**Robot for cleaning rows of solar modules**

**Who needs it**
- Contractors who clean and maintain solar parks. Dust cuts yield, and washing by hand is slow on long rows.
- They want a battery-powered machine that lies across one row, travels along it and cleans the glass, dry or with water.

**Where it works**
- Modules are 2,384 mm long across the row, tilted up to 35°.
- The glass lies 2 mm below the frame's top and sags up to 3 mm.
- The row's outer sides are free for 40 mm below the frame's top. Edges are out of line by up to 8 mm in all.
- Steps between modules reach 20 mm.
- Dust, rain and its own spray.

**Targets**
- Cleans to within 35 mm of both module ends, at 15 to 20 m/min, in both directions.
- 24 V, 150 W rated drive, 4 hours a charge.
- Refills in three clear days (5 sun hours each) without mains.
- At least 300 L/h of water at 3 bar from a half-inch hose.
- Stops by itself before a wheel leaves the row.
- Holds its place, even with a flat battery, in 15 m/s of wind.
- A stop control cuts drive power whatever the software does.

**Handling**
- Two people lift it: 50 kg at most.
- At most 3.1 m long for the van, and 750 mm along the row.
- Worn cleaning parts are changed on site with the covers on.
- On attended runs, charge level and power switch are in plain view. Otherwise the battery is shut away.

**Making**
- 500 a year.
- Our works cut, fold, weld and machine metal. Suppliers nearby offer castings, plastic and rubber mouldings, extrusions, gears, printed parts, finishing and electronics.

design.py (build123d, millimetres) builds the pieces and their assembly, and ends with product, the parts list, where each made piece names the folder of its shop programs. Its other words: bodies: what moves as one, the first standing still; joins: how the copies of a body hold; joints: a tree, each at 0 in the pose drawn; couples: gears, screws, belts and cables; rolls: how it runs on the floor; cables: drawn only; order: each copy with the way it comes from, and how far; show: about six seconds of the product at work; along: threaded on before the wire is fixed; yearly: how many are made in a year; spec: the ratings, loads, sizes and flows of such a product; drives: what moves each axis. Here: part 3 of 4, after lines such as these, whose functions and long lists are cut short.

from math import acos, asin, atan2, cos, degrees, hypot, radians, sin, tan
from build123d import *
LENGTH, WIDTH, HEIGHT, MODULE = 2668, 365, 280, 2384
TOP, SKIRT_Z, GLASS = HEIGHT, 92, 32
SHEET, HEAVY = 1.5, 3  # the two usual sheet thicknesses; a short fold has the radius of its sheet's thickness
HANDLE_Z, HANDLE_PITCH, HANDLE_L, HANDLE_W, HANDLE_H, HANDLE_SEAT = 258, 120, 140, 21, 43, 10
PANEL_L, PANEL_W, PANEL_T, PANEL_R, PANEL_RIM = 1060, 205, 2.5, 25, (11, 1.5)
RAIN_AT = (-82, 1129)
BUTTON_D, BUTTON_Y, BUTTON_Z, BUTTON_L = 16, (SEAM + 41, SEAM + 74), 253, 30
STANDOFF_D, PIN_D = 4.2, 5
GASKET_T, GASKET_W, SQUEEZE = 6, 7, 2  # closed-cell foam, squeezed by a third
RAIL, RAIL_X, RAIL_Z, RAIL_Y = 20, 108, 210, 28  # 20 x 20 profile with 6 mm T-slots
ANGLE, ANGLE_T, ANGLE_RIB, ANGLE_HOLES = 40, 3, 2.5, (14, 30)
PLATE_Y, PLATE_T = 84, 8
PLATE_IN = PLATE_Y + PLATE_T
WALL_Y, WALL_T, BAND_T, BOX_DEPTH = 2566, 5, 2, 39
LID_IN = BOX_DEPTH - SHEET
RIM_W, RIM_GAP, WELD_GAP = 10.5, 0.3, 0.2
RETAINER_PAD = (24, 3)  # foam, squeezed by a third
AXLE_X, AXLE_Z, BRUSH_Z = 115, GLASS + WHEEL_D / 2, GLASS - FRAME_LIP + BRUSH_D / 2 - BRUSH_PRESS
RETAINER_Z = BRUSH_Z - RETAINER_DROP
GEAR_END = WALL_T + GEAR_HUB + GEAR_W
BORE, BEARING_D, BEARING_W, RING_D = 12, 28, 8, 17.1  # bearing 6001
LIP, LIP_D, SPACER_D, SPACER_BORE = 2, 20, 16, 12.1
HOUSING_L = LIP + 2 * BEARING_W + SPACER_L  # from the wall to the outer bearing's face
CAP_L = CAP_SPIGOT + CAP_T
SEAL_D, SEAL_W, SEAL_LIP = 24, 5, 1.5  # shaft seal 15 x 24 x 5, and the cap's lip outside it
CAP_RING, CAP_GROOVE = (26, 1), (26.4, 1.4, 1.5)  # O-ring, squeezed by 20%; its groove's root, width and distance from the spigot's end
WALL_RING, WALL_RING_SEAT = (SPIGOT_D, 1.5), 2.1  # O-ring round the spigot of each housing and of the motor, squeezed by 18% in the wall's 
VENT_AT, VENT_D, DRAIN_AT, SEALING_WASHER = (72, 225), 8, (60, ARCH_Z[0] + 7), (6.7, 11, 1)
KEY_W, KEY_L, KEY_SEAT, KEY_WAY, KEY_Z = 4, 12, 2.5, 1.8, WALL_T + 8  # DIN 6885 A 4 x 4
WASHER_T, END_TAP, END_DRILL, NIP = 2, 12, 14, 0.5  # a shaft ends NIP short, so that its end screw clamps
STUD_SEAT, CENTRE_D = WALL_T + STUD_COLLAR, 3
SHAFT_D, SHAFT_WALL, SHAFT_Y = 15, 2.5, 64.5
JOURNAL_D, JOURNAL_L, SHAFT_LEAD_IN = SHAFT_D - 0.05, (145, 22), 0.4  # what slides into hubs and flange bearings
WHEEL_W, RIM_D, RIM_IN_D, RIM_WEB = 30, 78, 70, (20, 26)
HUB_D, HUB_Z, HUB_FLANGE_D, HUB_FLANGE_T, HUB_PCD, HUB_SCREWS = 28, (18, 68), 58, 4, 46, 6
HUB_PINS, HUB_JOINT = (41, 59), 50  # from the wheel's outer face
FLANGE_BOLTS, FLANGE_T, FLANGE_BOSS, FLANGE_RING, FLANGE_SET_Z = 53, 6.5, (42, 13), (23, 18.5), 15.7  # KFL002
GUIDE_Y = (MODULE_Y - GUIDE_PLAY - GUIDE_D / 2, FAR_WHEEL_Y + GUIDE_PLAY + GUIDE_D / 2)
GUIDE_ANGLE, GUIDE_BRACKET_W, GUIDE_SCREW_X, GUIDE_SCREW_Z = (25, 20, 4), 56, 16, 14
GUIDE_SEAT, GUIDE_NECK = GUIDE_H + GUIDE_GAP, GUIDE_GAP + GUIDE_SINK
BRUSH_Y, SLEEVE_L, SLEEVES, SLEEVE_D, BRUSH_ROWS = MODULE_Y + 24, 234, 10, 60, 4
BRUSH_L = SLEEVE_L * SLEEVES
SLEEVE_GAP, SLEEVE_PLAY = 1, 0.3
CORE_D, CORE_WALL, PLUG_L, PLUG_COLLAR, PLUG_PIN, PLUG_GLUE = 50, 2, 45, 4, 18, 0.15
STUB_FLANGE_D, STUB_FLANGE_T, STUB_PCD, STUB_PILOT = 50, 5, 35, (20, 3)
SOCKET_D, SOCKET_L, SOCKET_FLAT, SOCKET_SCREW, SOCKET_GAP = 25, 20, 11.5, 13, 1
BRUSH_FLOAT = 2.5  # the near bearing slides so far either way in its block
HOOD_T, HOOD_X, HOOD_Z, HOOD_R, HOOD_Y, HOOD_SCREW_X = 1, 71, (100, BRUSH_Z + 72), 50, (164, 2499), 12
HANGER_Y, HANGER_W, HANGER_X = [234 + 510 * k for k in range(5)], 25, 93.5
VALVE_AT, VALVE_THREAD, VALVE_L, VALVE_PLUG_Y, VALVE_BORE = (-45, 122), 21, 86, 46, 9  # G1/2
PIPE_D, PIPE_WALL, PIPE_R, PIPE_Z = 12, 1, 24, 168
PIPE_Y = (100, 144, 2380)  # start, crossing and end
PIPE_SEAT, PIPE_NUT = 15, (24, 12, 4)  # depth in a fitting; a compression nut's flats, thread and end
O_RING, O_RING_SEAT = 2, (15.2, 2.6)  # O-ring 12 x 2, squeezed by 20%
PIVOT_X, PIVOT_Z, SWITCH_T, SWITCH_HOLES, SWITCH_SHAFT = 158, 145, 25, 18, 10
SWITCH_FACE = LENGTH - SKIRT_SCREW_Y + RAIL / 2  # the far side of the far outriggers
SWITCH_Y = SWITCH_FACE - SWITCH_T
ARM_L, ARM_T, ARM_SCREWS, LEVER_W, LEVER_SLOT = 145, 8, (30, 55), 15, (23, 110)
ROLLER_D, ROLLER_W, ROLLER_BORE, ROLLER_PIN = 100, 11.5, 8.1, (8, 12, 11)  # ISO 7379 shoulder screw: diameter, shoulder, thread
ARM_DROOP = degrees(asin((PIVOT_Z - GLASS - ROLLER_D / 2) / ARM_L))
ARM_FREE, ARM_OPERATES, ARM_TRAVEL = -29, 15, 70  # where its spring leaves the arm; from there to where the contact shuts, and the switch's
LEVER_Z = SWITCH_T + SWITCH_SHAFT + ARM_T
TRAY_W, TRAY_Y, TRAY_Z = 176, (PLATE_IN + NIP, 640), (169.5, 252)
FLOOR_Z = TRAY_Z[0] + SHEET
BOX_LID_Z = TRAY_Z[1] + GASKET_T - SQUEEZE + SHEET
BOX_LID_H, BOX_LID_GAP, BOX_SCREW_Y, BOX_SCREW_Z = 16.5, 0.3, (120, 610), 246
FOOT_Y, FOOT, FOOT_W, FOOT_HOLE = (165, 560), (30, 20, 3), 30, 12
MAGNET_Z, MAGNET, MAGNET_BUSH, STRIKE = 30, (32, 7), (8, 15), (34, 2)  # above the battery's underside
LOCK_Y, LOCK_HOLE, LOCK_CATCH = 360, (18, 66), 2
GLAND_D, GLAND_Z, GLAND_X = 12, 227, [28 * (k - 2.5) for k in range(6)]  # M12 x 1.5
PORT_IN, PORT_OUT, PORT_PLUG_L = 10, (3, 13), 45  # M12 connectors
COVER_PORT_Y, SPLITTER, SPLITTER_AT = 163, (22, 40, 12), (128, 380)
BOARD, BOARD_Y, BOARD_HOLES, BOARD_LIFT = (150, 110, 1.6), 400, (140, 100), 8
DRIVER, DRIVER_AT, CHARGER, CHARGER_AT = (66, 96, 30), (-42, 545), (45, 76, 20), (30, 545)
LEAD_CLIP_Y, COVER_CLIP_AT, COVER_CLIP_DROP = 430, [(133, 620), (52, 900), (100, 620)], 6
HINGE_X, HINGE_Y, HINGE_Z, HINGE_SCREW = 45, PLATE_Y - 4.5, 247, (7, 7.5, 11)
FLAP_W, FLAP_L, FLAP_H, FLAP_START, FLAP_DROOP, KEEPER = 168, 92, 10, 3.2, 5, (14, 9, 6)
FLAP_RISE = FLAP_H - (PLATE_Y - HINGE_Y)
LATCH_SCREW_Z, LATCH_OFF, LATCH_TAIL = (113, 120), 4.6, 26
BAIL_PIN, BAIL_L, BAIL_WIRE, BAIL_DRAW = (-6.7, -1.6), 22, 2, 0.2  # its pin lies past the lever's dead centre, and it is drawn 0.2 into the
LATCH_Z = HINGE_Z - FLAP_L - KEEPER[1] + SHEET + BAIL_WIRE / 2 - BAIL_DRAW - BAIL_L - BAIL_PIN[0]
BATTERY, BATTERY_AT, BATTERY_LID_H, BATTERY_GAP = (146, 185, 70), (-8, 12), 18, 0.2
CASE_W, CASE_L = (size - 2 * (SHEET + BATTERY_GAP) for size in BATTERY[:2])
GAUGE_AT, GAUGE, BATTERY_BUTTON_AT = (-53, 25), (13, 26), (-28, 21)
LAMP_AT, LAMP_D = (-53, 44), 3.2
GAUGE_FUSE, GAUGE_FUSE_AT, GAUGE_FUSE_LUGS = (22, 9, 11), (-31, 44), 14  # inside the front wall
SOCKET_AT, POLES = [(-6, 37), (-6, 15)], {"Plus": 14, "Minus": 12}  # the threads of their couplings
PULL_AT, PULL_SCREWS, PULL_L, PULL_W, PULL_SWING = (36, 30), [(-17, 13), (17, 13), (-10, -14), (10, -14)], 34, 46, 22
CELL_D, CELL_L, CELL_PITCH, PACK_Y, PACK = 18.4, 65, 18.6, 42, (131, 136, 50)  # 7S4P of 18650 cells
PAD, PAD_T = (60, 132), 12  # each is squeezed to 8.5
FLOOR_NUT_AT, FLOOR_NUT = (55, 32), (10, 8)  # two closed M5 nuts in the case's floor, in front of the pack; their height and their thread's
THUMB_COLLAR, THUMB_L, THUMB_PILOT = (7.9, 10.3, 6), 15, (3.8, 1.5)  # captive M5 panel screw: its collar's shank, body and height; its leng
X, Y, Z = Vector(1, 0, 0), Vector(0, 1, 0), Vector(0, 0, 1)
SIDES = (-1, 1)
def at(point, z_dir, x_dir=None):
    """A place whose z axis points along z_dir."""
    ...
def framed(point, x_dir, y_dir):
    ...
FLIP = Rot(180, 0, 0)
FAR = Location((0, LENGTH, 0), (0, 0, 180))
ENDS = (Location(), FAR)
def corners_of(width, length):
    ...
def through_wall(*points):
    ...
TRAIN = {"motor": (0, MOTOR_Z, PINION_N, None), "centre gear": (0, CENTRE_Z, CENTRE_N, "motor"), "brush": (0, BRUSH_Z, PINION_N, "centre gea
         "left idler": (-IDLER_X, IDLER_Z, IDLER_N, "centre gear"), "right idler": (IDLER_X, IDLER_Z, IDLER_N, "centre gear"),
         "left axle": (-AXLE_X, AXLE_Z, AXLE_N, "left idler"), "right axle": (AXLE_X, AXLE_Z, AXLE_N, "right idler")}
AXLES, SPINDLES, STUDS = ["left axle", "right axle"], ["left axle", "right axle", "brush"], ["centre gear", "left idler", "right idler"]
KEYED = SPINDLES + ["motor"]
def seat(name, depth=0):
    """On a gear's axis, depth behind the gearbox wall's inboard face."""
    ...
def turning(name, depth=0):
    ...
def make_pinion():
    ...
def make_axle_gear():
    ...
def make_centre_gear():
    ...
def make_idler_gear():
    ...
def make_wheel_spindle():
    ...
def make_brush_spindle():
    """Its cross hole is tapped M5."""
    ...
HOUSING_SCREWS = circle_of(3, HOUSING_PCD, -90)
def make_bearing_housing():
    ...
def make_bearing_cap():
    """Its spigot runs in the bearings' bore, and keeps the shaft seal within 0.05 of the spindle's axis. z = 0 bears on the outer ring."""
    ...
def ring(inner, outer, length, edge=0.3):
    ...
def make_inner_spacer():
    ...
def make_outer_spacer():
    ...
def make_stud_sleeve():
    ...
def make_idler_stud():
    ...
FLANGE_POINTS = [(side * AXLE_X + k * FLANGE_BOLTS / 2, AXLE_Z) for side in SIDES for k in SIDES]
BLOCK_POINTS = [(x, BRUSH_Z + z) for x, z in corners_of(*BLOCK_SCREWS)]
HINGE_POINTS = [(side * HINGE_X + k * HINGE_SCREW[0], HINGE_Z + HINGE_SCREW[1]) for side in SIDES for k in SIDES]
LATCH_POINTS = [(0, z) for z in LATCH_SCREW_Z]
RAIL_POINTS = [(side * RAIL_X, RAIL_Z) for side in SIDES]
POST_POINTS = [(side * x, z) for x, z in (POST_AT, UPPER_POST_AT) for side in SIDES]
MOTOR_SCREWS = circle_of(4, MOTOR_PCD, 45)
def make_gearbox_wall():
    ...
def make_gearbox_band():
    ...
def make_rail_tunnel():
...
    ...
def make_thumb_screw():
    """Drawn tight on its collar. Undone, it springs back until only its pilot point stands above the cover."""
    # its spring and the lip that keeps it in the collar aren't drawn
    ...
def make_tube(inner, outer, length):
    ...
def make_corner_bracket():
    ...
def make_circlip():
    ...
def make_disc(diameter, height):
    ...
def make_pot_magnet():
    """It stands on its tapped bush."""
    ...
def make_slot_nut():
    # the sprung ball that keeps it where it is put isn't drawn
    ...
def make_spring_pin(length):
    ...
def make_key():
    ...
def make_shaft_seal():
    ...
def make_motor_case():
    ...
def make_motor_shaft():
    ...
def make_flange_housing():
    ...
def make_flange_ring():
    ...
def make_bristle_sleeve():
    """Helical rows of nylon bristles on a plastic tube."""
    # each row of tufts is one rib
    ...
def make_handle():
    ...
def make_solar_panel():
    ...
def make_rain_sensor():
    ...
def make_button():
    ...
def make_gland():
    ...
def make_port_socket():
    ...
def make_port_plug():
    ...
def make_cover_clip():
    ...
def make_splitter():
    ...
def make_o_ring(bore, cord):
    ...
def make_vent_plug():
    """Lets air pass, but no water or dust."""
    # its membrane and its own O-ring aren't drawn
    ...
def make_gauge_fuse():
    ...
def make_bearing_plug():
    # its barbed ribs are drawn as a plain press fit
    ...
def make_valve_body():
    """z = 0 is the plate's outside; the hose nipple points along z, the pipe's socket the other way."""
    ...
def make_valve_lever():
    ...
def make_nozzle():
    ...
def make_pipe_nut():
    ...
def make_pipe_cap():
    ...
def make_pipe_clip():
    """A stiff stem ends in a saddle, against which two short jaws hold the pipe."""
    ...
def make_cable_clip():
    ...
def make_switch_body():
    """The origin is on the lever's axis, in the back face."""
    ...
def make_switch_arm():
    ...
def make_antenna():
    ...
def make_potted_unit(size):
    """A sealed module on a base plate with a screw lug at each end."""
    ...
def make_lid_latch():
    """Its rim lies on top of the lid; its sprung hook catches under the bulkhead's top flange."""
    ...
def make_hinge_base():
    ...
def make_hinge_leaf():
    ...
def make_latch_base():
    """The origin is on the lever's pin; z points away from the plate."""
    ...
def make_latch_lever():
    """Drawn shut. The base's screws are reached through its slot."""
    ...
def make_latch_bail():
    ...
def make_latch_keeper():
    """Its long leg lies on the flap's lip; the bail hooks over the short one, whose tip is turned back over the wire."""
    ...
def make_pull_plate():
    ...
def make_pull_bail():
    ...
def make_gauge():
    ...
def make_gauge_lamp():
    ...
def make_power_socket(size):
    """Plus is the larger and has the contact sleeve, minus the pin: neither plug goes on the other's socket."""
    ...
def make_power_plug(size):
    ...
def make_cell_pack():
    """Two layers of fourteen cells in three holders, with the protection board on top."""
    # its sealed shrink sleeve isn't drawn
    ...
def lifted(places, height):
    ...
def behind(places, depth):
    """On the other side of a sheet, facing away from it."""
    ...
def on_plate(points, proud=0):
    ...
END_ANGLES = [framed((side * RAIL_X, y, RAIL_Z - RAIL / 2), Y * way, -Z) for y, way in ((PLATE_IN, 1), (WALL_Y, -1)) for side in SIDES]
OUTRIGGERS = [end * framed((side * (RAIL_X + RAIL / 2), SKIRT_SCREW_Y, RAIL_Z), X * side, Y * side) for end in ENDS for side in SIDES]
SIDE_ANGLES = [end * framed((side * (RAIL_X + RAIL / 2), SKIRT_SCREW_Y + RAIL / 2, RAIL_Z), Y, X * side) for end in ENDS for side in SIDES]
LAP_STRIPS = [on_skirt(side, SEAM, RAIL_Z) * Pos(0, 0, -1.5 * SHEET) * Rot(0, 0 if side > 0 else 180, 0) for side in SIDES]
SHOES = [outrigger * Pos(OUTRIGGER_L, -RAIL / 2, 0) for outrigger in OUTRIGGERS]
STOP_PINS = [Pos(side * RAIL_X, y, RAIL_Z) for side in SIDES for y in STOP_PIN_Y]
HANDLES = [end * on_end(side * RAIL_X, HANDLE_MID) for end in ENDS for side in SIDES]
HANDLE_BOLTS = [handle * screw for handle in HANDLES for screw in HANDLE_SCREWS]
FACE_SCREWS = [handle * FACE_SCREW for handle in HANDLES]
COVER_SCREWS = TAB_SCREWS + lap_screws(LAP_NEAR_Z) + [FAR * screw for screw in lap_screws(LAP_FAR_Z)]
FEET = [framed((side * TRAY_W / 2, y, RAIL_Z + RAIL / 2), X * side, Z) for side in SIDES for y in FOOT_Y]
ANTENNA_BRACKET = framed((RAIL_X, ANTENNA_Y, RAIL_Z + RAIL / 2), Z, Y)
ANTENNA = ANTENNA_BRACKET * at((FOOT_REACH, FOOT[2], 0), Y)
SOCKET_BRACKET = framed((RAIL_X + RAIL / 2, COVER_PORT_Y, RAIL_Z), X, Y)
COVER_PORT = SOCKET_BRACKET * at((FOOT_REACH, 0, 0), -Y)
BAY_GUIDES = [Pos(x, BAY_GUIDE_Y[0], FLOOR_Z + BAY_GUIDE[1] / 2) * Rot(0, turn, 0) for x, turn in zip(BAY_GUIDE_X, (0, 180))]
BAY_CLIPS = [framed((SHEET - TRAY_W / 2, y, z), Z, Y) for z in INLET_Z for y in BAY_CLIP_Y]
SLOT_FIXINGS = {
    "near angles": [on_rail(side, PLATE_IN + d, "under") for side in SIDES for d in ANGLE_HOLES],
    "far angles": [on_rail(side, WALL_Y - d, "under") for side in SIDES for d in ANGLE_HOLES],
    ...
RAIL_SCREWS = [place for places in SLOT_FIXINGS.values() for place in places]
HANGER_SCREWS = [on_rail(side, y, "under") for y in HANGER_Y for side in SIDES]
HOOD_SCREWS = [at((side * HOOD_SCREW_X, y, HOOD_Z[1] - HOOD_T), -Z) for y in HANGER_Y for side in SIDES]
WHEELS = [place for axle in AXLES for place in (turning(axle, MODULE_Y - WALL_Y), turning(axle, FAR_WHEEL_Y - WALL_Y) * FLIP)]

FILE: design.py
FLANGES = on_plate([(side * AXLE_X, AXLE_Z) for side in SIDES])
GUIDE_BRACKETS = [framed((side * AXLE_X, y, GUIDE_SEAT), Y * way, Z) for y, way in ((PLATE_IN, 1), (WALL_Y, -1)) for side in SIDES]
GUIDE_BOLTS = [bracket * screw for bracket in GUIDE_BRACKETS for screw in GUIDE_BRACKET_SCREWS]
GUIDES = [Pos(side * AXLE_X, y, GUIDE_SEAT) for y in GUIDE_Y for side in SIDES]
BRUSH = turning("brush", BRUSH_Y - WALL_Y)
PLUGS = [BRUSH * FLIP, BRUSH * Pos(0, 0, BRUSH_L)]
STUBS = lifted(PLUGS, PLUG_COLLAR)
BEARINGS = [seat(name, depth) for name in SPINDLES for depth in (-LIP - BEARING_W, -HOUSING_L)]
BEARINGS += [seat(name, STUD_SEAT + k * BEARING_W) for name in STUDS for k in (0, 1)]
BEARINGS += [guide * Pos(0, 0, -GUIDE_NECK - k * BEARING_W) for guide in GUIDES for k in (2, 1)]

BEARINGS += [seat("brush", PLATE_IN + BRUSH_FLOAT - WALL_Y)]
END_WASHERS = [seat(name, GEAR_END) for name in KEYED] + [seat(name) * FLIP for name in STUDS] + [BEARINGS[-1] * FLIP]
GUIDE_ENDS = behind(GUIDES, GUIDE_NECK + 2 * BEARING_W)
MOTOR_BOLTS = [seat("motor", WALL_T) * screw for screw in MOTOR_SCREWS]
VENT, DRAIN = (at((x, WALL_Y, z), -Y, X) for x, z in (VENT_AT, DRAIN_AT))
ANGLE_SCREWS = [angle * screw for angle in END_ANGLES[:2] + SIDE_ANGLES for screw in ANGLE_SECOND]
WALL_SCREWS = [angle * screw for angle in END_ANGLES[2:] for screw in ANGLE_SECOND]
KEYS = [turning(name) * at((BORE / 2 - KEY_SEAT, 0, KEY_Z), X, Z) for name in KEYED]
HUB_PIN_PLACES = [wheel * at((0, 0, z), X) for wheel in WHEELS for z in HUB_PINS]
BRUSH_PINS = [BRUSH * pin for pin in SLEEVE_PINS]
POSTS = [Pos(0, WALL_Y, 0) * place for place in through_wall(*POST_POINTS)]
SET_SCREWS = [place * at((JOURNAL_D / 2 + 4, 0, FLANGE_SET_Z), X) for place in FLANGES]

SWITCHES = [at((side * PIVOT_X, SWITCH_Y, PIVOT_Z), Y, X * side) for side in SIDES]
ARMS = [switch * Rot(0, 0, side * ARM_DROOP) for switch, side in zip(SWITCHES, SIDES)]
SWITCH_BRACKETS = [framed((side * PIVOT_X, SWITCH_FACE + HEAVY / 2, PIVOT_Z), X * side, Y * side) for side in SIDES]
SWITCH_SCREWS = [at((side * RAIL_X + k * SWITCH_HOLES, SWITCH_FACE + HEAVY, PIVOT_Z), Y, X) for side in SIDES for k in SIDES]
BRACKET_SCREWS = [at((side * (RAIL_X + RAIL / 2 + d), SWITCH_FACE + HEAVY, RAIL_Z), Y, X) for side in SIDES for d in ANGLE_HOLES]
LEVERS = [arm * Pos(0, 0, LEVER_Z + HEAVY / 2) * turn for arm, turn in zip(ARMS, (Location(), FLIP))]
ROLLER_PINS = [arm * Pos(ARM_L, 0, LEVER_Z) for arm in ARMS]
VALVE = on_plate([VALVE_AT])[0]
VALVE_PLUG = Pos(VALVE_AT[0], PLATE_Y - VALVE_PLUG_Y, VALVE_AT[1])
FLAP = Pos(0, HINGE_Y, HINGE_Z) * Rot(FLAP_DROOP, 0, 0)
HINGES = [Pos(side * HINGE_X, HINGE_Y, HINGE_Z) for side in SIDES]
LATCH = on_plate([(0, LATCH_Z)], LATCH_OFF)[0]
BAIL = LATCH * Pos(0, *BAIL_PIN)
RETAINER = at((0, WALL_Y + BOX_DEPTH + WASHER_T, RETAINER_Z), Y, -X)
PORTS, GLANDS = dict(zip(("Motor", "Hall", "Left edge", "Right edge"), OUTLETS), Cover=COVER_PORT), OUTLETS[4:] + INLETS
BOX_NUTS = behind(BOX_LID_SCREWS, 2 * SHEET + BOX_LID_GAP)
BOARD_PLACE = Pos(0, BOARD_Y, TRAY_Z[0] + BOARD_LIFT)
BATTERY_BUTTON = BATTERY_PLACE * on_front(*BATTERY_BUTTON_AT)
SOCKETS = [BATTERY_PLACE * on_front(*point) for point in SOCKET_AT]
PULL = BATTERY_PLACE * on_front(*PULL_AT)
PULL_PIVOT = PULL * Pos(0, 0, 4)
BATTERY_NUTS = [BATTERY_PLACE * place for place in behind(BATTERY_SCREWS, CASE_Y + SHEET) + behind(PULL_SCREW_PLACES, SHEET)]
BEADS = [BATTERY_PLACE * Pos(i * (CASE_W / 2 - SHEET), BATTERY[1] / 2 + j * (CASE_L / 2 - SHEET), SHEET) * Rot(0, 0, 90 * k) for k, (i, j) in enumerate(((-1, -1), (1, -1), (1, 1), (-1, 1)))]
RAIN = Pos(*RAIN_AT, TOP + PANEL_T)

if __name__ == "__main__":
    def copies(piece, places):
        return [place * piece for place in places]

    assembly = Compound(children=[
        Pos(0, PLATE_Y, 0) * make_near_plate(),  # Near plate-1
        *copies(make_rail(), [Pos(side * RAIL_X, RAIL_Y, RAIL_Z) for side in SIDES]),  # Rail
        *copies(make_slot_nut(), RAIL_SCREWS + HANGER_SCREWS),  # Slot nut
        *copies(make_spring_pin(HUB_D), STOP_PINS),  # Stop pin
        *copies(make_cap_screw(5, 8), lifted(RAIL_SCREWS, HEAVY)),  # Rail screw
        *copies(make_corner_bracket(), END_ANGLES + SIDE_ANGLES),  # Corner bracket
        *copies(make_cap_screw(5, 10), ANGLE_SCREWS),  # Angle screw
        *copies(make_cap_screw(5, 8), WALL_SCREWS),  # Wall screw
        *copies(make_outrigger(), OUTRIGGERS),  # Outrigger
        make_top_cover(),  # Top cover-1
        make_near_cover(),  # Near cover-1
        FAR * make_far_cover(),  # Far cover-1
        *copies(make_near_lap_strip(), LAP_STRIPS),  # Near lap strip
        *copies(make_far_lap_strip(), [FAR * place for place in LAP_STRIPS]),  # Far lap strip
        *copies(make_skirt_shoe(), SHOES),  # Skirt shoe
        *copies(make_button_screw(4, 16), SKIRT_BOLTS),  # Skirt screw
        *copies(make_button_screw(4, 6), COVER_SCREWS),  # Cover screw
        *copies(make_clinch_nut(4), behind(COVER_SCREWS, 2 * SHEET)),  # Cover nut
        *copies(make_left_handle_bracket(), [end * handle_seat(-1) for end in ENDS]),  # Left handle bracket
        *copies(make_right_handle_bracket(), [end * handle_seat(1) for end in ENDS]),  # Right handle bracket
        *copies(make_handle(), HANDLES),  # Handle
        *copies(make_cap_screw(6, 20), lifted(HANDLE_BOLTS, HANDLE_SEAT)),  # Handle screw
        *copies(make_clinch_nut(6), behind(HANDLE_BOLTS, SHEET + HEAVY)),  # Handle nut
        *copies(make_button_screw(5, 8), FACE_SCREWS),  # Face screw
        *copies(make_clinch_nut(5), behind(FACE_SCREWS, SHEET + HEAVY)),  # Face nut
        Pos(0, LENGTH / 2, TOP) * make_solar_panel(),  # Solar panel-1
        RAIN * make_rain_sensor(),  # Rain sensor-1
        behind([RAIN], PANEL_T + SHEET)[0] * make_nut(10, 14, 3),  # Rain sensor nut-1
        *copies(make_cover_clip(), [Pos(x, y, TOP - SHEET) for x, y in COVER_CLIP_AT] + BAY_CLIPS),  # Cover clip
        Pos(*SPLITTER_AT, TOP - SHEET) * make_splitter(),  # Splitter-1
        BUTTONS[0] * make_button(),  # Start button-1
        BUTTONS[1] * make_button(),  # Stop button-1
        *copies(make_nut(BUTTON_D, 19, 3), behind(BUTTONS + [BATTERY_BUTTON], SHEET)),  # Button nut
        Pos(0, WALL_Y, 0) * make_gearbox_wall(),  # Gearbox wall-1
        Pos(0, WALL_Y + WALL_T, 0) * make_gearbox_band(),  # Gearbox band-1
        *copies(make_rail_tunnel(), [Pos(0, WALL_Y + WALL_T, 0) * place for place in through_wall(*RAIL_POINTS)]),  # Rail tunnel
        *copies(make_lid_post(), lifted(POSTS, WALL_T)),  # Lid post
        *copies(make_button_screw(5, 12), behind(POSTS, 0)),  # Post screw
        Pos(0, WALL_Y + LID_IN, 0) * make_gearbox_lid(),  # Gearbox lid-1
        Pos(0, WALL_Y + LID_IN - RIM_W, 0) * make_lid_rim(),  # Lid rim-1
        Pos(0, WALL_Y + LID_IN - GASKET_T, 0) * make_lid_gasket(),  # Lid gasket-1
        *copies(make_button_screw(5, 10), lifted([*map(seat, STUDS), *POSTS], BOX_DEPTH)),  # Lid screw
        RETAINER * make_brush_retainer(),  # Brush retainer-1
        RETAINER * Pos(0, BRUSH_Z - RETAINER_Z, -RETAINER_PAD[1]) * make_retainer_pad(),  # Retainer pad-1
        RETAINER * Pos(0, 0, SHEET) * make_button_screw(5, 12),  # Retainer screw-1
        behind([RETAINER], WASHER_T + SHEET)[0] * make_nut(5, 8, 4.7, 1.8),  # Retainer nut-1
        seat("motor") * make_motor_case(),  # Gearmotor-1
        turning("motor") * make_motor_shaft(),  # Gearmotor shaft-1
        *copies(make_button_screw(6, 14), lifted(MOTOR_BOLTS, SEALING_WASHER[2])),  # Motor screw
        *copies(make_tube(*SEALING_WASHER), MOTOR_BOLTS + [DRAIN]),  # Sealing washer
        DRAIN * Pos(0, 0, SEALING_WASHER[2]) * make_button_screw(6, 8),  # Drain screw-1
        VENT * make_vent_plug(),  # Vent plug-1
        *copies(make_o_ring(*WALL_RING), [seat(name, WALL_RING[1] / 2) for name in KEYED]),  # Wall O-ring
        *copies(make_pinion(), [turning(name, WALL_T) for name in ("brush", "motor")]),  # Pinion
        *copies(make_axle_gear(), [turning(name, WALL_T) for name in AXLES]),  # Axle gear
        turning("centre gear", STUD_SEAT) * make_centre_gear(),  # Centre gear-1
        *copies(make_idler_gear(), [turning(name, STUD_SEAT) for name in STUDS[1:]]),  # Idler gear
        *copies(make_idler_stud(), map(seat, STUDS)),  # Idler stud
        *copies(make_stud_sleeve(), [seat(name, STUD_SEAT + 2 * BEARING_W) for name in STUDS]),  # Stud sleeve
        *copies(make_key(), KEYS),  # Key
        *copies(make_wheel_spindle(), map(turning, AXLES)),  # Wheel spindle
        turning("brush") * make_brush_spindle(),  # Brush spindle-1
        *copies(make_bearing_housing(), map(seat, SPINDLES)),  # Bearing housing
        *copies(make_bearing_cap(), [seat(name, -HOUSING_L) for name in SPINDLES]),  # Bearing cap
        *copies(make_shaft_seal(), [seat(name, SEAL_LIP - HOUSING_L - CAP_L) for name in SPINDLES]),  # Shaft seal
        *copies(make_o_ring(*CAP_RING), [seat(name, -HOUSING_L - CAP_GROOVE[2] - CAP_GROOVE[1] / 2) for name in SPINDLES]),  # Cap O-ring
        *copies(make_cap_screw(4, 40), behind([seat(name) * screw for name in SPINDLES for screw in HOUSING_SCREWS], HOUSING_L + CAP_L)),  # Housing screw
        *copies(make_inner_spacer(), [seat(name, depth) for name in SPINDLES for depth in (BEARING_W - HOUSING_L, -LIP)]),  # Inner spacer
        *copies(make_outer_spacer(), [seat(name, BEARING_W - HOUSING_L) for name in SPINDLES]),  # Outer spacer
        *copies(ring(BORE, RING_D, BEARING_W), BEARINGS),  # Bearing inner
        *copies(ring(RING_D + 0.6, BEARING_D, BEARING_W), BEARINGS),  # Bearing outer
        *copies(make_tube(5.3, SPACER_D, WASHER_T), END_WASHERS + GUIDE_ENDS + lifted([RETAINER], -WASHER_T)),  # End washer
        *copies(make_cap_screw(5, 10), lifted(END_WASHERS, WASHER_T)),  # End screw
        *copies(make_drive_shaft(), [turning(name, SHAFT_Y - WALL_Y) for name in AXLES]),  # Drive shaft
        *copies(make_wheel_hub(), WHEELS),  # Wheel hub
        *copies(make_wheel_rim(), WHEELS),  # Wheel rim
        *copies(make_tyre(), WHEELS),  # Tyre
        *copies(make_cap_screw(4, 10), [wheel * screw for wheel in lifted(WHEELS, RIM_WEB[1] + HUB_FLANGE_T) for screw in HUB_SCREW_PLACES]),  # Wheel screw
        *copies(make_spring_pin(HUB_D), HUB_PIN_PLACES),  # Hub pin
        *copies(make_flange_housing(), FLANGES),  # Flange bearing
        *copies(make_flange_ring(), FLANGES),  # Flange bearing ring
        *copies(make_set_screw(), SET_SCREWS),  # Set screw
        *copies(make_button_screw(6, 14), on_plate(FLANGE_POINTS, FLANGE_T)),  # Flange screw
        *copies(make_guide_bracket(), GUIDE_BRACKETS),  # Guide bracket
        *copies(make_cap_screw(5, 20), GUIDE_BOLTS[:4]),  # Guide bolt
        *copies(make_nut(5, 8, 4.7, 1.8), behind(GUIDE_BOLTS[:4], GUIDE_ANGLE[2] + PLATE_T)),  # Guide nut
        *copies(make_cap_screw(5, 10), GUIDE_BOLTS[4:]),  # Guide bracket screw
        *copies(make_guide_axle(), GUIDES),  # Guide axle
        *copies(make_tube(5.3, 10, 1), lifted(GUIDES, GUIDE_ANGLE[2])),  # Guide washer
        *copies(make_cap_screw(5, 40), lifted(GUIDE_ENDS, WASHER_T)),  # Guide axle screw
        *copies(make_nut(5, 8, 4.7, 1.8), lifted(GUIDES, GUIDE_ANGLE[2] + 1)),  # Guide axle nut
        *copies(make_guide_wheel(), lifted(GUIDES, -GUIDE_SEAT)),  # Guide wheel
        *copies(make_circlip(), lifted(GUIDES, -GUIDE_NECK)),  # Circlip
        BRUSH * make_brush_core(),  # Brush core-1
        *copies(make_bristle_sleeve(), [BRUSH * Pos(0, 0, k * SLEEVE_L + SLEEVE_GAP / 2) for k in range(SLEEVES)]),  # Bristle sleeve
        *copies(make_brush_plug(), PLUGS),  # Brush plug
        *copies(make_spring_pin(SLEEVE_D), BRUSH_PINS),  # Brush pin
        STUBS[0] * make_brush_stub(),  # Brush stub-1
        STUBS[1] * make_brush_socket(),  # Brush socket-1
        *copies(make_cap_screw(5, 14), [stub * screw for stub in lifted(STUBS, STUB_FLANGE_T) for screw in STUB_SCREWS]),  # Stub screw
        STUBS[1] * at((0, SOCKET_FLAT, SOCKET_SCREW), Y) * make_cap_screw(5, 14),  # Socket screw-1
        on_plate([(0, BRUSH_Z)], -PLATE_T)[0] * make_brush_block(),  # Brush block-1
        *copies(make_button_screw(4, 16), on_plate(BLOCK_POINTS)),  # Block screw
        on_plate([(0, BRUSH_Z)])[0] * make_bearing_plug(),  # Bearing plug-1
        Pos(0, HOOD_Y[0], 0) * make_hood(),  # Hood-1
        *copies(make_hood_hanger(), [Pos(0, y - HANGER_W / 2, 0) for y in HANGER_Y]),  # Hood hanger
        *copies(make_cap_screw(5, 6), lifted(HANGER_SCREWS, SHEET)),  # Hanger screw
        *copies(make_button_screw(4, 5), HOOD_SCREWS),  # Hood screw
        *copies(make_clinch_nut(4), behind(HOOD_SCREWS, HOOD_T + SHEET)),  # Hood nut
        make_spray_pipe(),  # Spray pipe-1
        *copies(make_nozzle(), NOZZLES),  # Nozzle
        at(PIPE_PATH[-1], Y) * make_pipe_cap(),  # Pipe cap-1
        at(PIPE_PATH[0], Y, X) * Pos(0, 0, PIPE_SEAT) * make_pipe_nut(),  # Pipe nut-1
        at(PIPE_PATH[0], Y, X) * Pos(0, 0, PIPE_SEAT - O_RING / 2) * make_o_ring(PIPE_D, O_RING),  # Pipe seal-1
        *copies(make_pipe_clip(), SLOT_FIXINGS["pipe clips"]),  # Pipe clip
        VALVE * make_valve_body(),  # Water valve-1
        VALVE_PLUG * make_valve_lever(),  # Valve lever-1
        behind([VALVE], PLATE_T)[0] * make_nut(VALVE_THREAD, 27, 6),  # Valve nut-1
        *copies(make_switch_bracket(), SWITCH_BRACKETS),  # Switch bracket
        *copies(make_cap_screw(5, 10), BRACKET_SCREWS),  # Bracket screw
        *copies(make_switch_body(), SWITCHES),  # Edge switch
        *copies(make_cap_screw(4, 35), SWITCH_SCREWS),  # Switch screw
        *copies(make_nut(4, 7, 3.2, 1.8), behind(SWITCH_SCREWS, SWITCH_T + HEAVY)),  # Switch nut
        *copies(make_switch_arm(), ARMS),  # Switch arm
        *copies(make_sensor_lever(), LEVERS),  # Sensor lever
        *copies(make_button_screw(4, 10), [arm * Pos(x, 0, LEVER_Z + HEAVY) for arm in ARMS for x in ARM_SCREWS]),  # Lever screw
        *copies(make_roller_pin(), ROLLER_PINS),  # Roller pin
        *copies(make_nut(6, 10, 5.2, 1.8), lifted(ROLLER_PINS, HEAVY)),  # Roller nut
        *copies(make_sensor_roller(), lifted(ROLLER_PINS, -(ROLLER_PIN[1] + ROLLER_W) / 2)),  # Sensor roller
        TRAY * make_control_tray(),  # Control tray-1
        BOX_LID * make_control_lid(),  # Control lid-1
        BOX_LID * Pos(0, 0, -SHEET) * make_box_gasket(),  # Box gasket-1
        Pos(0, LOCK_Y, BOX_LID_Z) * make_lid_latch(),  # Lid latch-1
        BULKHEAD * make_bulkhead(),  # Bulkhead-1
        *copies(make_pan_screw(5), BOX_LID_SCREWS),  # Box screw
        *copies(make_clinch_nut(3), BOX_NUTS),  # Box nut
        MAGNET_PLACE * make_pot_magnet(),  # Pot magnet-1
        behind([MAGNET_PLACE], SHEET)[0] * make_button_screw(4, 8),  # Magnet screw-1
        *copies(make_bay_guide(), BAY_GUIDES),  # Bay guide
        *copies(make_button_screw(4, 12), BAY_SCREWS),  # Bay screw
        *copies(make_box_foot(), FEET),  # Box foot
        *copies(make_cap_screw(5, 8), lifted(FOOT_SCREWS, FOOT[2])),  # Foot screw
        *copies(make_clinch_nut(5), behind(FOOT_SCREWS, SHEET)),  # Foot nut
        *copies(make_gland(), GLANDS),  # Cable gland
        PORTS["Motor"] * make_port_socket(),  # Motor socket-1
        PORTS["Motor"] * make_port_plug(),  # Motor plug-1
        PORTS["Hall"] * make_port_socket(),  # Hall socket-1
        PORTS["Hall"] * make_port_plug(),  # Hall plug-1
        PORTS["Left edge"] * make_port_socket(),  # Left edge socket-1
        PORTS["Left edge"] * make_port_plug(),  # Left edge plug-1
        PORTS["Right edge"] * make_port_socket(),  # Right edge socket-1
        PORTS["Right edge"] * make_port_plug(),  # Right edge plug-1
        SOCKET_BRACKET * make_socket_bracket(),  # Socket bracket-1
        PORTS["Cover"] * make_port_socket(),  # Cover socket-1
        PORTS["Cover"] * make_port_plug(),  # Cover plug-1
        *copies(make_nut(GLAND_D, 15, 3), behind(OUTLETS + INLETS + SOCKETS, SHEET) + behind([COVER_PORT], FOOT[2])),  # Gland nut
        *copies(make_tube(3, STANDOFF_D, BOARD_LIFT), [Pos(x, y, TRAY_Z[0]) for x, y in BOARD_POSTS]),  # Standoff
        BOARD_PLACE * make_control_board(),  # Control board-1
        *copies(make_button_screw(3, 6), [BOARD_PLACE * Pos(x, y, BOARD[2]) for x, y in corners_of(*BOARD_HOLES)]),  # Board screw
        Pos(*DRIVER_AT, FLOOR_Z) * make_potted_unit(DRIVER),  # Motor driver-1
        Pos(*CHARGER_AT, FLOOR_Z) * make_potted_unit(CHARGER),  # Solar charger-1
        *copies(make_button_screw(4, 8), [Pos(x, y, FLOOR_Z + 3) for x, y in UNIT_POSTS]),  # Unit screw
        *copies(make_clinch_nut(4), [at((x, y, TRAY_Z[0]), -Z) for x, y in UNIT_POSTS]),  # Unit nut
        *copies(make_cable_clip(), SLOT_FIXINGS["cable clips"]),  # Cable clip
        ANTENNA_BRACKET * make_antenna_bracket(),  # Antenna bracket-1
        ANTENNA * make_antenna(),  # Antenna-1
        behind([ANTENNA], FOOT[2])[0] * make_nut(6, 10, 3),  # Antenna nut-1
        FLAP * make_flap(),  # Flap-1
        FLAP * Pos(0, -FLAP_L, FLAP_RISE - FLAP_H) * make_latch_keeper(),  # Latch keeper-1
        *copies(make_hinge_base(), HINGES),  # Hinge base
        *copies(make_hinge_leaf(), [hinge * Rot(FLAP_DROOP, 0, 0) for hinge in HINGES]),  # Hinge leaf
        *copies(make_button_screw(3, 8), on_plate(HINGE_POINTS + LATCH_POINTS, SHEET)),  # Fitting screw
        *copies(make_button_screw(3, 5), [FLAP * screw for screw in FLAP_SCREWS]),  # Flap screw

        LATCH * make_latch_base(),  # Latch base-1
        LATCH * make_latch_lever(),  # Latch lever-1
        BAIL * make_latch_bail(),  # Latch bail-1
        BATTERY_PLACE * CASE * make_battery_case(),  # Battery case-1
        BATTERY_PLACE * BATTERY_LID * make_battery_lid(),  # Battery lid-1
        BATTERY_PLACE * Pos(0, BATTERY[1] / 2, BATTERY[2] - SHEET) * make_battery_gasket(),  # Battery gasket-1
        *copies(make_corner_bead(), BEADS),  # Corner bead
        *copies(make_pan_screw(5), [BATTERY_PLACE * screw for screw in BATTERY_SCREWS + lifted(PULL_SCREW_PLACES, 1.2)]),  # Battery screw
        *copies(make_clinch_nut(3), BATTERY_NUTS),  # Battery nut
        *copies(make_floor_nut(), lifted(HOLD_DOWNS, SHEET)),  # Floor nut
        *copies(make_thumb_collar(), behind(HOLD_DOWNS, SHEET)),  # Thumb collar
        *copies(make_thumb_screw(), behind(HOLD_DOWNS, SHEET + THUMB_COLLAR[2])),  # Thumb screw
        BATTERY_PLACE * at((0, CASE_Y + CASE_L, MAGNET_Z), Y) * make_disc(*STRIKE),  # Strike disc-1
        *copies(make_battery_pad(), [BATTERY_PLACE * Pos(0, PACK_Y + PACK[1] / 2, z) for z in (SHEET, BATTERY[2] - SHEET - PAD_T)]),  # Battery pad
        BATTERY_PLACE * Pos(0, PACK_Y, (BATTERY[2] - PACK[2]) / 2) * make_cell_pack(),  # Cell pack-1
        BATTERY_PLACE * on_front(*GAUGE_AT) * make_gauge(),  # Charge gauge-1
        BATTERY_PLACE * on_front(*LAMP_AT) * make_gauge_lamp(),  # Gauge lamp-1
        BATTERY_PLACE * behind([on_front(*GAUGE_FUSE_AT)], SHEET)[0] * make_gauge_fuse(),  # Gauge fuse-1
        BATTERY_BUTTON * make_button(),  # Battery switch-1
        SOCKETS[0] * make_power_socket(POLES["Plus"]),  # Plus socket-1
        SOCKETS[0] * make_power_plug(POLES["Plus"]),  # Plus plug-1
        SOCKETS[1] * make_power_socket(POLES["Minus"]),  # Minus socket-1
        SOCKETS[1] * make_power_plug(POLES["Minus"]),  # Minus plug-1
        PULL * make_pull_plate(),  # Pull plate-1
        PULL_PIVOT * Rot(180 - PULL_SWING, 0, 0) * make_pull_bail(),  # Pull bail-1
    ])


# ================================================================ the product
def ids(name, first, last=None):
    """The names of copies first to last."""
    return [f"{name}-{k}" for k in range(first, (last or first) + 1)]


def spot(place):
    return [round(v, 3) for v in (place.position if isinstance(place, Location) else Vector(place))]


def thread(male, d, pitch, start, end, x=0, y=0):
    return {"male": male, "d": d, "pitch": pitch, "from": [x, y, start], "to": [x, y, end]}


def made(name, material, finish=None, **more):
    return {name: {"folder": name.lower().replace(" ", "_"), "material": material, "finish": finish or material, **more}}


def bought(what, finish="stainless steel", **more):
    return {"bought": what, "finish": finish, **more}


BENDING, PLATE_AL, PROFILE_AL = "aluminium 5052-H32", "aluminium 6061-T6", "aluminium 6063-T6"
STAINLESS, TURNING, GEAR_STEEL = "stainless steel 304", "stainless steel 303", "case-hardening steel 16MnCr5"
SILVER, BLACK, DARK, WHITE = "#b9c4c8 paint", "#141518 paint", "black plastic", "#dfe3e0 plastic"
GEARMOTOR = "brushless DC motor 24 V 150 W with 20:1 gearhead, 150 rpm, Hall sensors and spring-applied brake 24 V 7 W 0.5 N m, 90 mm frame"
KFL, BALL_VALVE = "flange bearing unit KFL002, 15 mm", "bulkhead ball valve G1/2 with hose nipple and 12 mm O-ring socket, 10 bar"
LIMIT_SWITCH, TORQUE_HINGE = f"rotary limit switch IP65, slow-action 1 NO + 1 NC, operates at {ARM_OPERATES} of {ARM_TRAVEL} degrees, with return spring and clamp arm", "torque hinge 24 mm, 0.2 N m"
TOGGLE, CHEST_HANDLE = "over-centre toggle latch 40 mm", "folding chest handle 50 mm"
CAPTIVE_SCREW = "captive knurled thumb screw M5 with pilot point and self-clinching collar"
# No plug fits another's socket; their keys aren't drawn
CODINGS = {"Motor": "L-coded, 4 poles, 16 A", "Hall": "A-coded, 12 poles, 1.5 A", "Left edge": "B-coded, 5 poles, 4 A", "Right edge": "D-coded, 4 poles, 4 A",
           "Cover": "A-coded, 8 poles, 2 A"}

pieces = {
    **made("Top cover", BENDING, SILVER), **made("Near cover", BENDING, SILVER), **made("Far cover", BENDING, SILVER),
    **made("Near lap strip", BENDING), **made("Far lap strip", BENDING), **made("Left handle bracket", BENDING), **made("Right handle bracket", BENDING),
    **made("Rail", PROFILE_AL), **made("Outrigger", PROFILE_AL), **made("Near plate", PLATE_AL),
    **made("Gearbox wall", STAINLESS), **made("Gearbox band", STAINLESS), **made("Gearbox lid", STAINLESS), **made("Lid rim", STAINLESS),
    **made("Rail tunnel", STAINLESS), **made("Lid post", TURNING), **made("Brush retainer", STAINLESS),
    **made("Lid gasket", "foam", "black rubber"), **made("Retainer pad", "foam", "black rubber"),  # closed-cell NBR sponge
    **made("Pinion", GEAR_STEEL), **made("Axle gear", GEAR_STEEL), **made("Centre gear", GEAR_STEEL), **made("Idler gear", GEAR_STEEL),
    **made("Idler stud", TURNING), **made("Stud sleeve", TURNING), **made("Wheel spindle", TURNING), **made("Brush spindle", TURNING),
    **made("Bearing housing", PLATE_AL), **made("Bearing cap", PLATE_AL), **made("Inner spacer", TURNING), **made("Outer spacer", PLATE_AL),
    **made("Drive shaft", STAINLESS), **made("Wheel hub", PLATE_AL), **made("Wheel rim", PLATE_AL), **made("Tyre", "TPU", "#d9a03c plastic"),
    **made("Guide bracket", PROFILE_AL), **made("Guide axle", TURNING), **made("Guide wheel", "PA6", "#ddd8a8 plastic"),
    **made("Brush core", PROFILE_AL), **made("Brush plug", PLATE_AL), **made("Brush stub", TURNING), **made("Brush socket", TURNING), **made("Brush block", PLATE_AL),
    **made("Hood", BENDING), **made("Hood hanger", BENDING), **made("Spray pipe", STAINLESS),
    **made("Switch bracket", STAINLESS), **made("Sensor lever", "stainless spring steel 301", "stainless steel"), **made("Sensor roller", "acetal (POM)", DARK),
    **made("Control tray", BENDING), **made("Control lid", BENDING), **made("Bulkhead", BENDING),
    **made("Box gasket", "foam", "black rubber"),  # closed-cell EPDM sponge
    **made("Box foot", PROFILE_AL), **made("Antenna bracket", PROFILE_AL), **made("Control board", "FR4", "green plastic"), **made("Flap", STAINLESS),
    **made("Battery case", BENDING, BLACK), **made("Battery lid", BENDING, BLACK), **made("Battery pad", "foam", "black rubber"),
    **made("Battery gasket", "foam", "black rubber"),  # closed-cell EPDM sponge
    **made("Bay guide", "acetal (POM)", DARK), **made("Skirt shoe", PROFILE_AL), **made("Socket bracket", PROFILE_AL),
    "Corner bead": bought("polyurethane sealant, a bead of 2 ml", "black rubber", material="rubber"),
    "Gearmotor": bought(GEARMOTOR, "dark grey paint", grams=3700, threads=[thread(False, 6, 1, 0, -END_TAP, *spot(place)[:2]) for place in MOTOR_SCREWS]),
    "Gearmotor shaft": bought(GEARMOTOR, "steel", grams=45, threads=[thread(False, 5, 0.8, GEAR_END - NIP, GEAR_END - NIP - END_TAP)]),
    "Bearing inner": bought("BEARING 6001"), "Bearing outer": bought("BEARING 6001"),  # stainless, with two rubber seals (S6001-2RS)
    "Circlip": bought("internal circlip DIN 472 28 x 1.2", material="stainless spring steel 301", flexible=True),
    "Corner bracket": bought("die-cast corner bracket 40 x 40 x 20 for T-slot profile", "aluminium", material="aluminium A380"),
    "Shaft seal": bought("radial shaft seal 15 x 24 x 5", "black rubber", material="rubber NBR"),
    **{name: bought(f"ORING {bore}x{cord}", "black rubber", material="rubber NBR") for name, (bore, cord) in (("Wall O-ring", WALL_RING), ("Cap O-ring", CAP_RING))},
    "Sealing washer": bought("bonded sealing washer M6, 6.7 x 11 x 1", material=STAINLESS),
    "Vent plug": bought("screw-in membrane vent M8, IP67", DARK, material="PA6", threads=[thread(True, VENT_D, 1.25, 0, -7)]),
    "Key": bought("parallel key DIN 6885 A 4 x 4 x 12", "steel", material="steel C45"),
    "End washer": bought("thick washer 5.3 x 16 x 2", material=STAINLESS),
    "Flange bearing": bought(KFL, "zinc", grams=105),
    "Flange bearing ring": bought(KFL, grams=30, threads=[{**thread(False, 4, 0.7, 0, 0), "from": [FLANGE_RING[0] / 2, 0, FLANGE_SET_Z], "to": [SHAFT_D / 2, 0, FLANGE_SET_Z]}]),
    **{name: bought("spring pin ISO 8752 5 x 28", material=STAINLESS) for name in ("Hub pin", "Stop pin")}, "Brush pin": bought("spring pin ISO 8752 5 x 60", material=STAINLESS),
    "Bristle sleeve": bought("spiral brush sleeve 130 x 50 x 233, nylon 0.2", DARK, material="PA6", grams=260),
    "Bearing plug": bought("ribbed hole plug 24", DARK, material="HDPE"),
    "Handle": bought("bridge handle, 120 mm centres, M6", DARK, material="PA6-GF30", grams=75),
    "Solar panel": bought("thin solar panel 27 W 18 V, 1060 x 205, with junction box", "#1d232c plastic", grams=650),
    "Rain sensor": bought("rain sensor, two electrodes, M10 x 1", grams=12, threads=[thread(True, 10, 1, 0, -12)]),
    "Rain sensor nut": bought("panel nut M10 x 1", material=STAINLESS, threads=[thread(False, 10, 1, 0, 3)]),
    "Start button": bought("push button 16 mm IP65, 1 NO, 24 V 2 A", "#27a55a plastic", grams=14, threads=[thread(True, BUTTON_D, 1, 0, -20)]),
    "Stop button": bought("latching stop button 16 mm IP65, 1 NC, 24 V 2 A", "#d8281e plastic", grams=14, threads=[thread(True, BUTTON_D, 1, 0, -20)]),
    "Battery switch": bought("latching lit push switch 16 mm, 24 V 15 A", "#ff4a32 plastic", grams=14, threads=[thread(True, BUTTON_D, 1, 0, -20)]),
    "Button nut": bought("panel nut M16 x 1", material=STAINLESS, threads=[thread(False, BUTTON_D, 1, 0, 3)]),
    "Nozzle": bought("clamp-on flat fan nozzle for 12 mm pipe, 110 degrees, 0.7 L/min at 3 bar", DARK, material="PP"),
    "Pipe nut": bought("hand-tight nut G1/2 with toothed grip ring for 12 mm tube", DARK, material="PP", threads=[thread(False, VALVE_THREAD, 1.814, -PIPE_NUT[1], 0)]),
    "Pipe seal": bought("ORING 12x2", "black rubber", material="rubber EPDM"),
    "Pipe cap": bought("compression end cap for 12 mm tube", material=STAINLESS), "Pipe clip": bought("stand-off pipe clip 12 mm", DARK, material="PA6"),
    "Water valve": bought(BALL_VALVE, "#34363a plastic", material="PP", grams=70, threads=[thread(True, VALVE_THREAD, 1.814, 0, PLATE_Y - PIPE_Y[0] - PIPE_SEAT)]),
    "Valve lever": bought(BALL_VALVE, "#c0281e plastic", material="PP", grams=10),
    "Valve nut": bought("back nut G1/2", DARK, material="PP", threads=[thread(False, VALVE_THREAD, 1.814, 0, 6)]),
    "Edge switch": bought(LIMIT_SWITCH, "dark grey paint", grams=130),
    "Switch arm": bought(LIMIT_SWITCH, "blackened steel", grams=25, threads=[thread(False, 4, 0.7, LEVER_Z, LEVER_Z - ARM_T, x) for x in ARM_SCREWS]),
    "Roller pin": bought("shoulder screw ISO 7379 8 x 12, M6", material=STAINLESS, threads=[thread(True, 6, 1, 0, ROLLER_PIN[2])]),
    "Motor driver": bought("brushless motor driver 24 V 15 A with Hall inputs and a brake input", "black paint", grams=190),
    "Solar charger": bought("boost MPPT solar charger 18 V to 29.4 V, 2 A, starts from its panel", "aluminium", grams=80),
    "Antenna": bought("rod antenna 2.4 GHz with M6 bulkhead", DARK, grams=15, threads=[thread(True, 6, 0.75, 0, -10)]),
    "Antenna nut": bought("ISO4035 M6x0.75"),
    "Cable gland": bought("cable gland M12 x 1.5, 3 to 6.5 mm", DARK, material="PA6", threads=[thread(True, GLAND_D, 1.5, 0, -8)]),
    "Gland nut": bought("lock nut M12 x 1.5", DARK, material="PA6", threads=[thread(False, GLAND_D, 1.5, 0, 3)]),
    **{f"{use} socket": bought(f"panel socket M12, IP67, {kind}", "chrome", grams=14, threads=[thread(True, GLAND_D, 1.5, 0, -PORT_IN), thread(True, GLAND_D, 1, *PORT_OUT)])
       for use, kind in CODINGS.items()},
    **{f"{use} plug": bought(f"cable plug M12 with cord grip, IP67, {kind}", DARK, grams=16, threads=[thread(False, GLAND_D, 1, PORT_OUT[0] + NIP, PORT_OUT[1])]) for use, kind in CODINGS.items()},
    "Cable clip": bought("P-clip 18 mm", DARK, material="PA6"), "Cover clip": bought("self-adhesive cable clip 19 x 19", DARK, material="PA6"),
    "Splitter": bought("moulded harness splitter IP67, one 8-core lead to three", DARK, material="TPU"),
    "Lid latch": bought("sealed flush slam latch 88 x 26", DARK, material="ASA"),
    "Pot magnet": bought("ferrite pot magnet 32 x 7 with M4 bush, 80 N", "zinc steel", grams=32, threads=[thread(False, 4, 0.7, 0, MAGNET_BUSH[1] - MAGNET[1])]),
    "Strike disc": bought("self-adhesive steel disc for magnets, 34 x 2", material="stainless steel 430"),
    "Floor nut": bought("closed-end self-clinching nut M5, 8.7 x 10", material=STAINLESS, threads=[thread(False, 5, 0.8, -0.9, FLOOR_NUT[1])]),
    "Thumb collar": bought(CAPTIVE_SCREW, material=STAINLESS),
    "Thumb screw": bought(CAPTIVE_SCREW, material=STAINLESS, threads=[thread(True, 5, 0.8, 0, THUMB_PILOT[1] - THUMB_L)]),
    "Latch keeper": bought("weld-on hook 14 mm for a latch's bail", material=STAINLESS),
    "Hinge base": bought(TORQUE_HINGE, material=STAINLESS),
    "Hinge leaf": bought(TORQUE_HINGE, material=STAINLESS, threads=[thread(False, 3, 0.5, FLAP_RISE - SHEET, FLAP_RISE - SHEET - 3, side * HINGE_SCREW[0], -HINGE_SCREW[2]) for side in SIDES]),
    "Latch base": bought(TOGGLE, material=STAINLESS), "Latch lever": bought(TOGGLE, material=STAINLESS), "Latch bail": bought(TOGGLE, material=STAINLESS),
    "Pull plate": bought(CHEST_HANDLE, material=STAINLESS), "Pull bail": bought(CHEST_HANDLE, material=STAINLESS),
    "Cell pack": bought("lithium-ion battery pack 7S4P 24 V 10 Ah in a sealed sleeve, with protection board, 20 A fuse and thermistor", "#2f62b5 plastic", grams=1500),
    "Charge gauge": bought("battery charge gauge 24 V, LCD", "#62e81e plastic", grams=8),
    "Gauge fuse": bought("potted resettable fuse 0.3 A 60 V with two solder lugs", DARK, grams=3),
    "Gauge lamp": bought("sealed indicator lamp 3 mm, 24 V, with resistor", "#62e81e plastic", grams=1),
    **{f"{pole} socket": bought(f"single-pole panel socket, IP67, 20 A, M{size} coupling", WHITE, grams=9, threads=[thread(True, GLAND_D, 1.5, 0, -14), thread(True, size, 1, 2, 8)])
       for pole, size in POLES.items()},
    **{f"{pole} plug": bought(f"single-pole screw-lock plug, IP67, 20 A, M{size} coupling", WHITE, grams=10, threads=[thread(False, size, 1, 2, 8)]) for pole, size in POLES.items()},
    "Slot nut": bought("T-slot nut M5 with spring ball, for a 6 mm slot", material=STAINLESS, threads=[thread(False, 5, 0.8, -0.6, -5.2)]),
    **{name: bought(size) for name, size in {
        "Rail screw": "ISO4762 M5x8", "Angle screw": "ISO4762 M5x10", "Wall screw": "ISO4762 M5x8", "Skirt screw": "ISO7380 M4x16", "Cover screw": "ISO7380 M4x6",
        "Cover nut": "CLINCH M4", "Handle screw": "ISO4762 M6x20", "Handle nut": "CLINCH M6", "Lid screw": "ISO7380 M5x10", "Post screw": "ISO7380 M5x12",
        "Retainer screw": "ISO7380 M5x12", "Retainer nut": "ISO7040 M5", "Motor screw": "ISO7380 M6x14", "Housing screw": "ISO4762 M4x40", "End screw": "ISO4762 M5x10",
        "Wheel screw": "ISO4762 M4x10", "Set screw": "ISO4026 M4x4", "Flange screw": "ISO7380 M6x14", "Guide bracket screw": "ISO4762 M5x10",
        "Guide bolt": "ISO4762 M5x20", "Guide nut": "ISO7040 M5", "Guide washer": "ISO7089 M5", "Bracket screw": "ISO4762 M5x10", "Bay screw": "ISO7380 M4x12",
        "Guide axle screw": "ISO4762 M5x40", "Stub screw": "ISO4762 M5x14", "Socket screw": "ISO4762 M5x14", "Block screw": "ISO7380 M4x16", "Hanger screw": "ISO4762 M5x6",
        "Hood screw": "ISO7380 M4x5", "Hood nut": "CLINCH M4", "Switch screw": "ISO4762 M4x35", "Switch nut": "ISO10511 M4", "Lever screw": "ISO7380 M4x10",
        "Roller nut": "ISO7040 M6", "Box screw": "ISO7045 M3x5", "Box nut": "CLINCH M3", "Magnet screw": "ISO7380 M4x8", "Foot screw": "ISO4762 M5x8", "Foot nut": "CLINCH M5",
        "Standoff": "STANDOFF M3x8", "Board screw": "ISO7380 M3x6", "Unit screw": "ISO7380 M4x8", "Unit nut": "CLINCH M4", "Fitting screw": "ISO7380 M3x8",
        "Flap screw": "ISO7380 M3x5", "Battery screw": "ISO7045 M3x5", "Battery nut": "CLINCH M3", "Face screw": "ISO7380 M5x8", "Face nut": "CLINCH M5",
        "Guide axle nut": "ISO7040 M5", "Drain screw": "ISO7380 M6x8"}.items()}}
# The screws that come out in service (skirt, cover, box and drain screws) have a nylon patch, and the thumb screws go in dry. Every other screw without a nylon-insert nut goes in with medium threadlocker,
# which also seals the threads through gearbox, control box and battery case, and the shoulders of the gearbox's studs and posts; it isn't listed as a join


def bearing(*numbers):
    return [f"Bearing {race}-{k}" for k in numbers for race in ("inner", "outer")]


def races(race, first, last=None):
    return ids(f"Bearing {race}", first, last)


def shaft_end(k):
    return [f"End washer-{k}", f"End screw-{k}"]


def wheel(k):
    return [f"Wheel hub-{k}", f"Wheel rim-{k}", f"Tyre-{k}", *ids("Wheel screw", 6 * k - 5, 6 * k), *ids("Hub pin", 2 * k - 1, 2 * k)]


def spindle_set(k):
    return [*races("inner", 2 * k - 1, 2 * k), *ids("Inner spacer", 2 * k - 1, 2 * k), f"Key-{k}", *shaft_end(k)]


HANDS = ("left", "right")
GUIDE_NAMES = [f"{end} {hand} guide" for end in ("near", "far") for hand in HANDS]
LOOSE_GEARS = ["Centre gear-1", "Idler gear-1", "Idler gear-2"]
GEARS = dict(zip(TRAIN, ["Pinion-2", "Centre gear-1", "Pinion-1", "Idler gear-1", "Idler gear-2", "Axle gear-1", "Axle gear-2"]))
SPINDLE_COPIES = ["Wheel spindle-1", "Wheel spindle-2", "Brush spindle-1"]
HANDLE_BRACKETS = [f"{hand} handle bracket-{k}" for k in (1, 2) for hand in ("Left", "Right")]
LAP_COPIES = ids("Near lap strip", 1, 2) + ids("Far lap strip", 1, 2)
COVER_CLIPS, LEAD_CLIPS = ids("Cover clip", 1, len(COVER_CLIP_AT)), ids("Cover clip", len(COVER_CLIP_AT) + 1, len(COVER_CLIP_AT + BAY_CLIPS))
REAR_PORTS = [use for use in PORTS if use != "Cover"]

bodies = {
    "frame": ["Near plate-1"],
    "motor": ["Gearmotor shaft-1", "Pinion-2", "Key-4", *shaft_end(4)],
    **{name: [gear, *races("outer", 7 + 2 * k, 8 + 2 * k)] for k, (name, gear) in enumerate(zip(STUDS, LOOSE_GEARS))},
    **{name: [f"Wheel spindle-{k}", f"Axle gear-{k}", f"Drive shaft-{k}", f"Flange bearing ring-{k}", f"Set screw-{k}", *spindle_set(k), *wheel(2 * k - 1), *wheel(2 * k)]
       for k, name in enumerate(AXLES, 1)},
    "brush": ["Brush core-1", "Brush spindle-1", "Pinion-1", "Brush stub-1", "Brush socket-1", "Socket screw-1", "Bearing inner-21", *spindle_set(3), *shaft_end(8),
              *ids("Bristle sleeve", 1, SLEEVES), *ids("Brush plug", 1, 2), *ids("Brush pin", 1, SLEEVES), *ids("Stub screw", 1, 8)],
    **{name: [f"Guide wheel-{k}", f"Circlip-{k}", *races("outer", 11 + 2 * k, 12 + 2 * k)] for k, name in enumerate(GUIDE_NAMES, 1)},
    **{f"{hand} sensor arm": [f"Switch arm-{k}", f"Sensor lever-{k}", f"Roller pin-{k}", f"Roller nut-{k}", *ids("Lever screw", 2 * k - 1, 2 * k)] for k, hand in enumerate(HANDS, 1)},
    **{f"{hand} sensor roller": [f"Sensor roller-{k}"] for k, hand in enumerate(HANDS, 1)},
    "flap": ["Flap-1", "Latch keeper-1", *ids("Hinge leaf", 1, 2), *ids("Flap screw", 1, 4)],
    "latch lever": ["Latch lever-1"], "latch": ["Latch bail-1"], "valve": ["Valve lever-1"], "pull handle": ["Pull bail-1"]}


def hinge(name, place, axis, on="frame", **more):
    return {"name": name, "type": "hinge", "on": on, "moves": name, "at": spot(place), "axis": spot(axis), **more}


joints = [
    *[hinge(name, seat(name), Y) for name in TRAIN],
    *[hinge(name, place, Z) for name, place in zip(GUIDE_NAMES, GUIDES)],
    # A sensor roller rides on the module against its switch's spring, 14 degrees past the point where the NO contact shuts; being slow-action, it opens there too.
    # Glass that lies 25 mm under the tyres leaves it shut. At the row's end it opens after a drop of 30 mm, with the edge 108 mm ahead of the leading axle.
    # With 3 mm of play the guides let the battery end lead by 54 mm, and the braked robot slides 20 mm from full speed on wet frames, so 34 mm are left; 18 with the guides at their slots' outer ends.
    # The roller climbs a sharp step of 22 mm: 20 mm between modules, and the frame's lip above the glass.
    # The arms are drawn as they ride; past the row's end they hang at ARM_FREE, below the guide wheels.
    *[hinge(f"{hand} sensor arm", place, Y * -side, range=[ARM_FREE, ARM_FREE + ARM_TRAVEL], holds_by="load") for hand, place, side in zip(HANDS, SWITCHES, SIDES)],
    *[hinge(f"{hand} sensor roller", place, Y, on=f"{hand} sensor arm") for hand, place in zip(HANDS, ROLLER_PINS)],
    hinge("flap", FLAP, X, range=[-2 * FLAP_DROOP, 90 - FLAP_DROOP], holds_by=["Hinge base-1", "Hinge leaf-1"], after={"latch": 100}),
    hinge("latch lever", LATCH, -X, range=[0, 90], holds_by=["Latch base-1", "Latch lever-1"], after={"latch": 100}),
    hinge("latch", BAIL, X, on="latch lever", range=[0, 100], holds_by=["Latch lever-1", "Latch bail-1"]),
    hinge("valve", VALVE_PLUG, Z, range=[0, 90], holds_by=["Water valve-1", "Valve lever-1"]),
    hinge("pull handle", PULL_PIVOT, -X, range=[0, 90 - PULL_SWING], holds_by="hand")]
couples = [{"follows": name, "drive": driver, "ratio": -TRAIN[driver][2] / teeth, "between": [GEARS[name], GEARS[driver]]} for name, (_, _, teeth, driver) in TRAIN.items() if driver]


def joined(how, firsts, seconds):
    seconds = [seconds] * len(firsts) if isinstance(seconds, str) else seconds
    return [[a, b, how] for a, b in zip(firsts, seconds)]


def twice(names):
    return [name for name in names for _ in range(2)]


joins = [
    *joined("weld", ["Gearbox band-1", *ids("Rail tunnel", 1, 2)], "Gearbox wall-1"), ["Bulkhead-1", "Control tray-1", "weld"],  # TIG, tight all round
    ["Lid rim-1", "Gearbox lid-1", "weld"], ["Latch keeper-1", "Flap-1", "weld"],  # TIG, stitched
    ["Lid gasket-1", "Gearbox lid-1", "glue"], ["Retainer pad-1", "Brush retainer-1", "glue"], ["Box gasket-1", "Control lid-1", "glue"],  # self-adhesive
    ["Battery pad-1", "Battery case-1", "glue"], ["Battery pad-1", "Cell pack-1", "glue"], ["Battery pad-2", "Battery lid-1", "glue"], ["Strike disc-1", "Battery case-1", "glue"],
    ["Battery gasket-1", "Battery lid-1", "glue"], *joined("glue", ids("Corner bead", 1, 4), "Battery case-1"),
    *joined("glue", [*COVER_CLIPS, "Splitter-1"], "Top cover-1"), *joined("glue", LEAD_CLIPS, "Control tray-1"),
    # Structural adhesive keeps strips and shoes on the cover when it is lifted off; the skirt screws clamp them at work.
    *joined("glue", LAP_COPIES, "Top cover-1"), *joined("glue", ids("Skirt shoe", 1, 4), LAP_COPIES),
    *joined("glue", ids("Brush plug", 1, 2), "Brush core-1"),  # epoxy
    ["Solar panel-1", "Top cover-1", "glue"], *joined("glue", ["Charge gauge-1", "Gauge lamp-1", "Gauge fuse-1"], "Battery case-1"), ["Lid latch-1", "Control lid-1", "glue"],  # bedded in elastic sealant
    # On the cover, two thumb screws clamp the battery down by the nuts in its floor. In its bay, the pot magnet stops it and holds it by the strike disc.
    *joined("press", ids("Thumb collar", 1, 2), "Top cover-1"), *joined("press", ids("Floor nut", 1, 2), "Battery case-1"),
    ["Bearing plug-1", "Near plate-1", "press"], ["Lid latch-1", "Bulkhead-1", "snap"],
    *joined("press", ids("Cover nut", 1, 16), ["Top cover-1"] * 8 + twice(LAP_COPIES)),
    *joined("press", ids("Handle nut", 1, 8), twice(HANDLE_BRACKETS)), *joined("press", ids("Face nut", 1, 4), HANDLE_BRACKETS),
    *joined("press", ids("Hood nut", 1, 10), twice(ids("Hood hanger", 1, 5))),
    *joined("press", ids("Foot nut", 1, 4) + ids("Unit nut", 1, 4) + ids("Box nut", 1, 4) + ids("Standoff", 1, 4), "Control tray-1"),
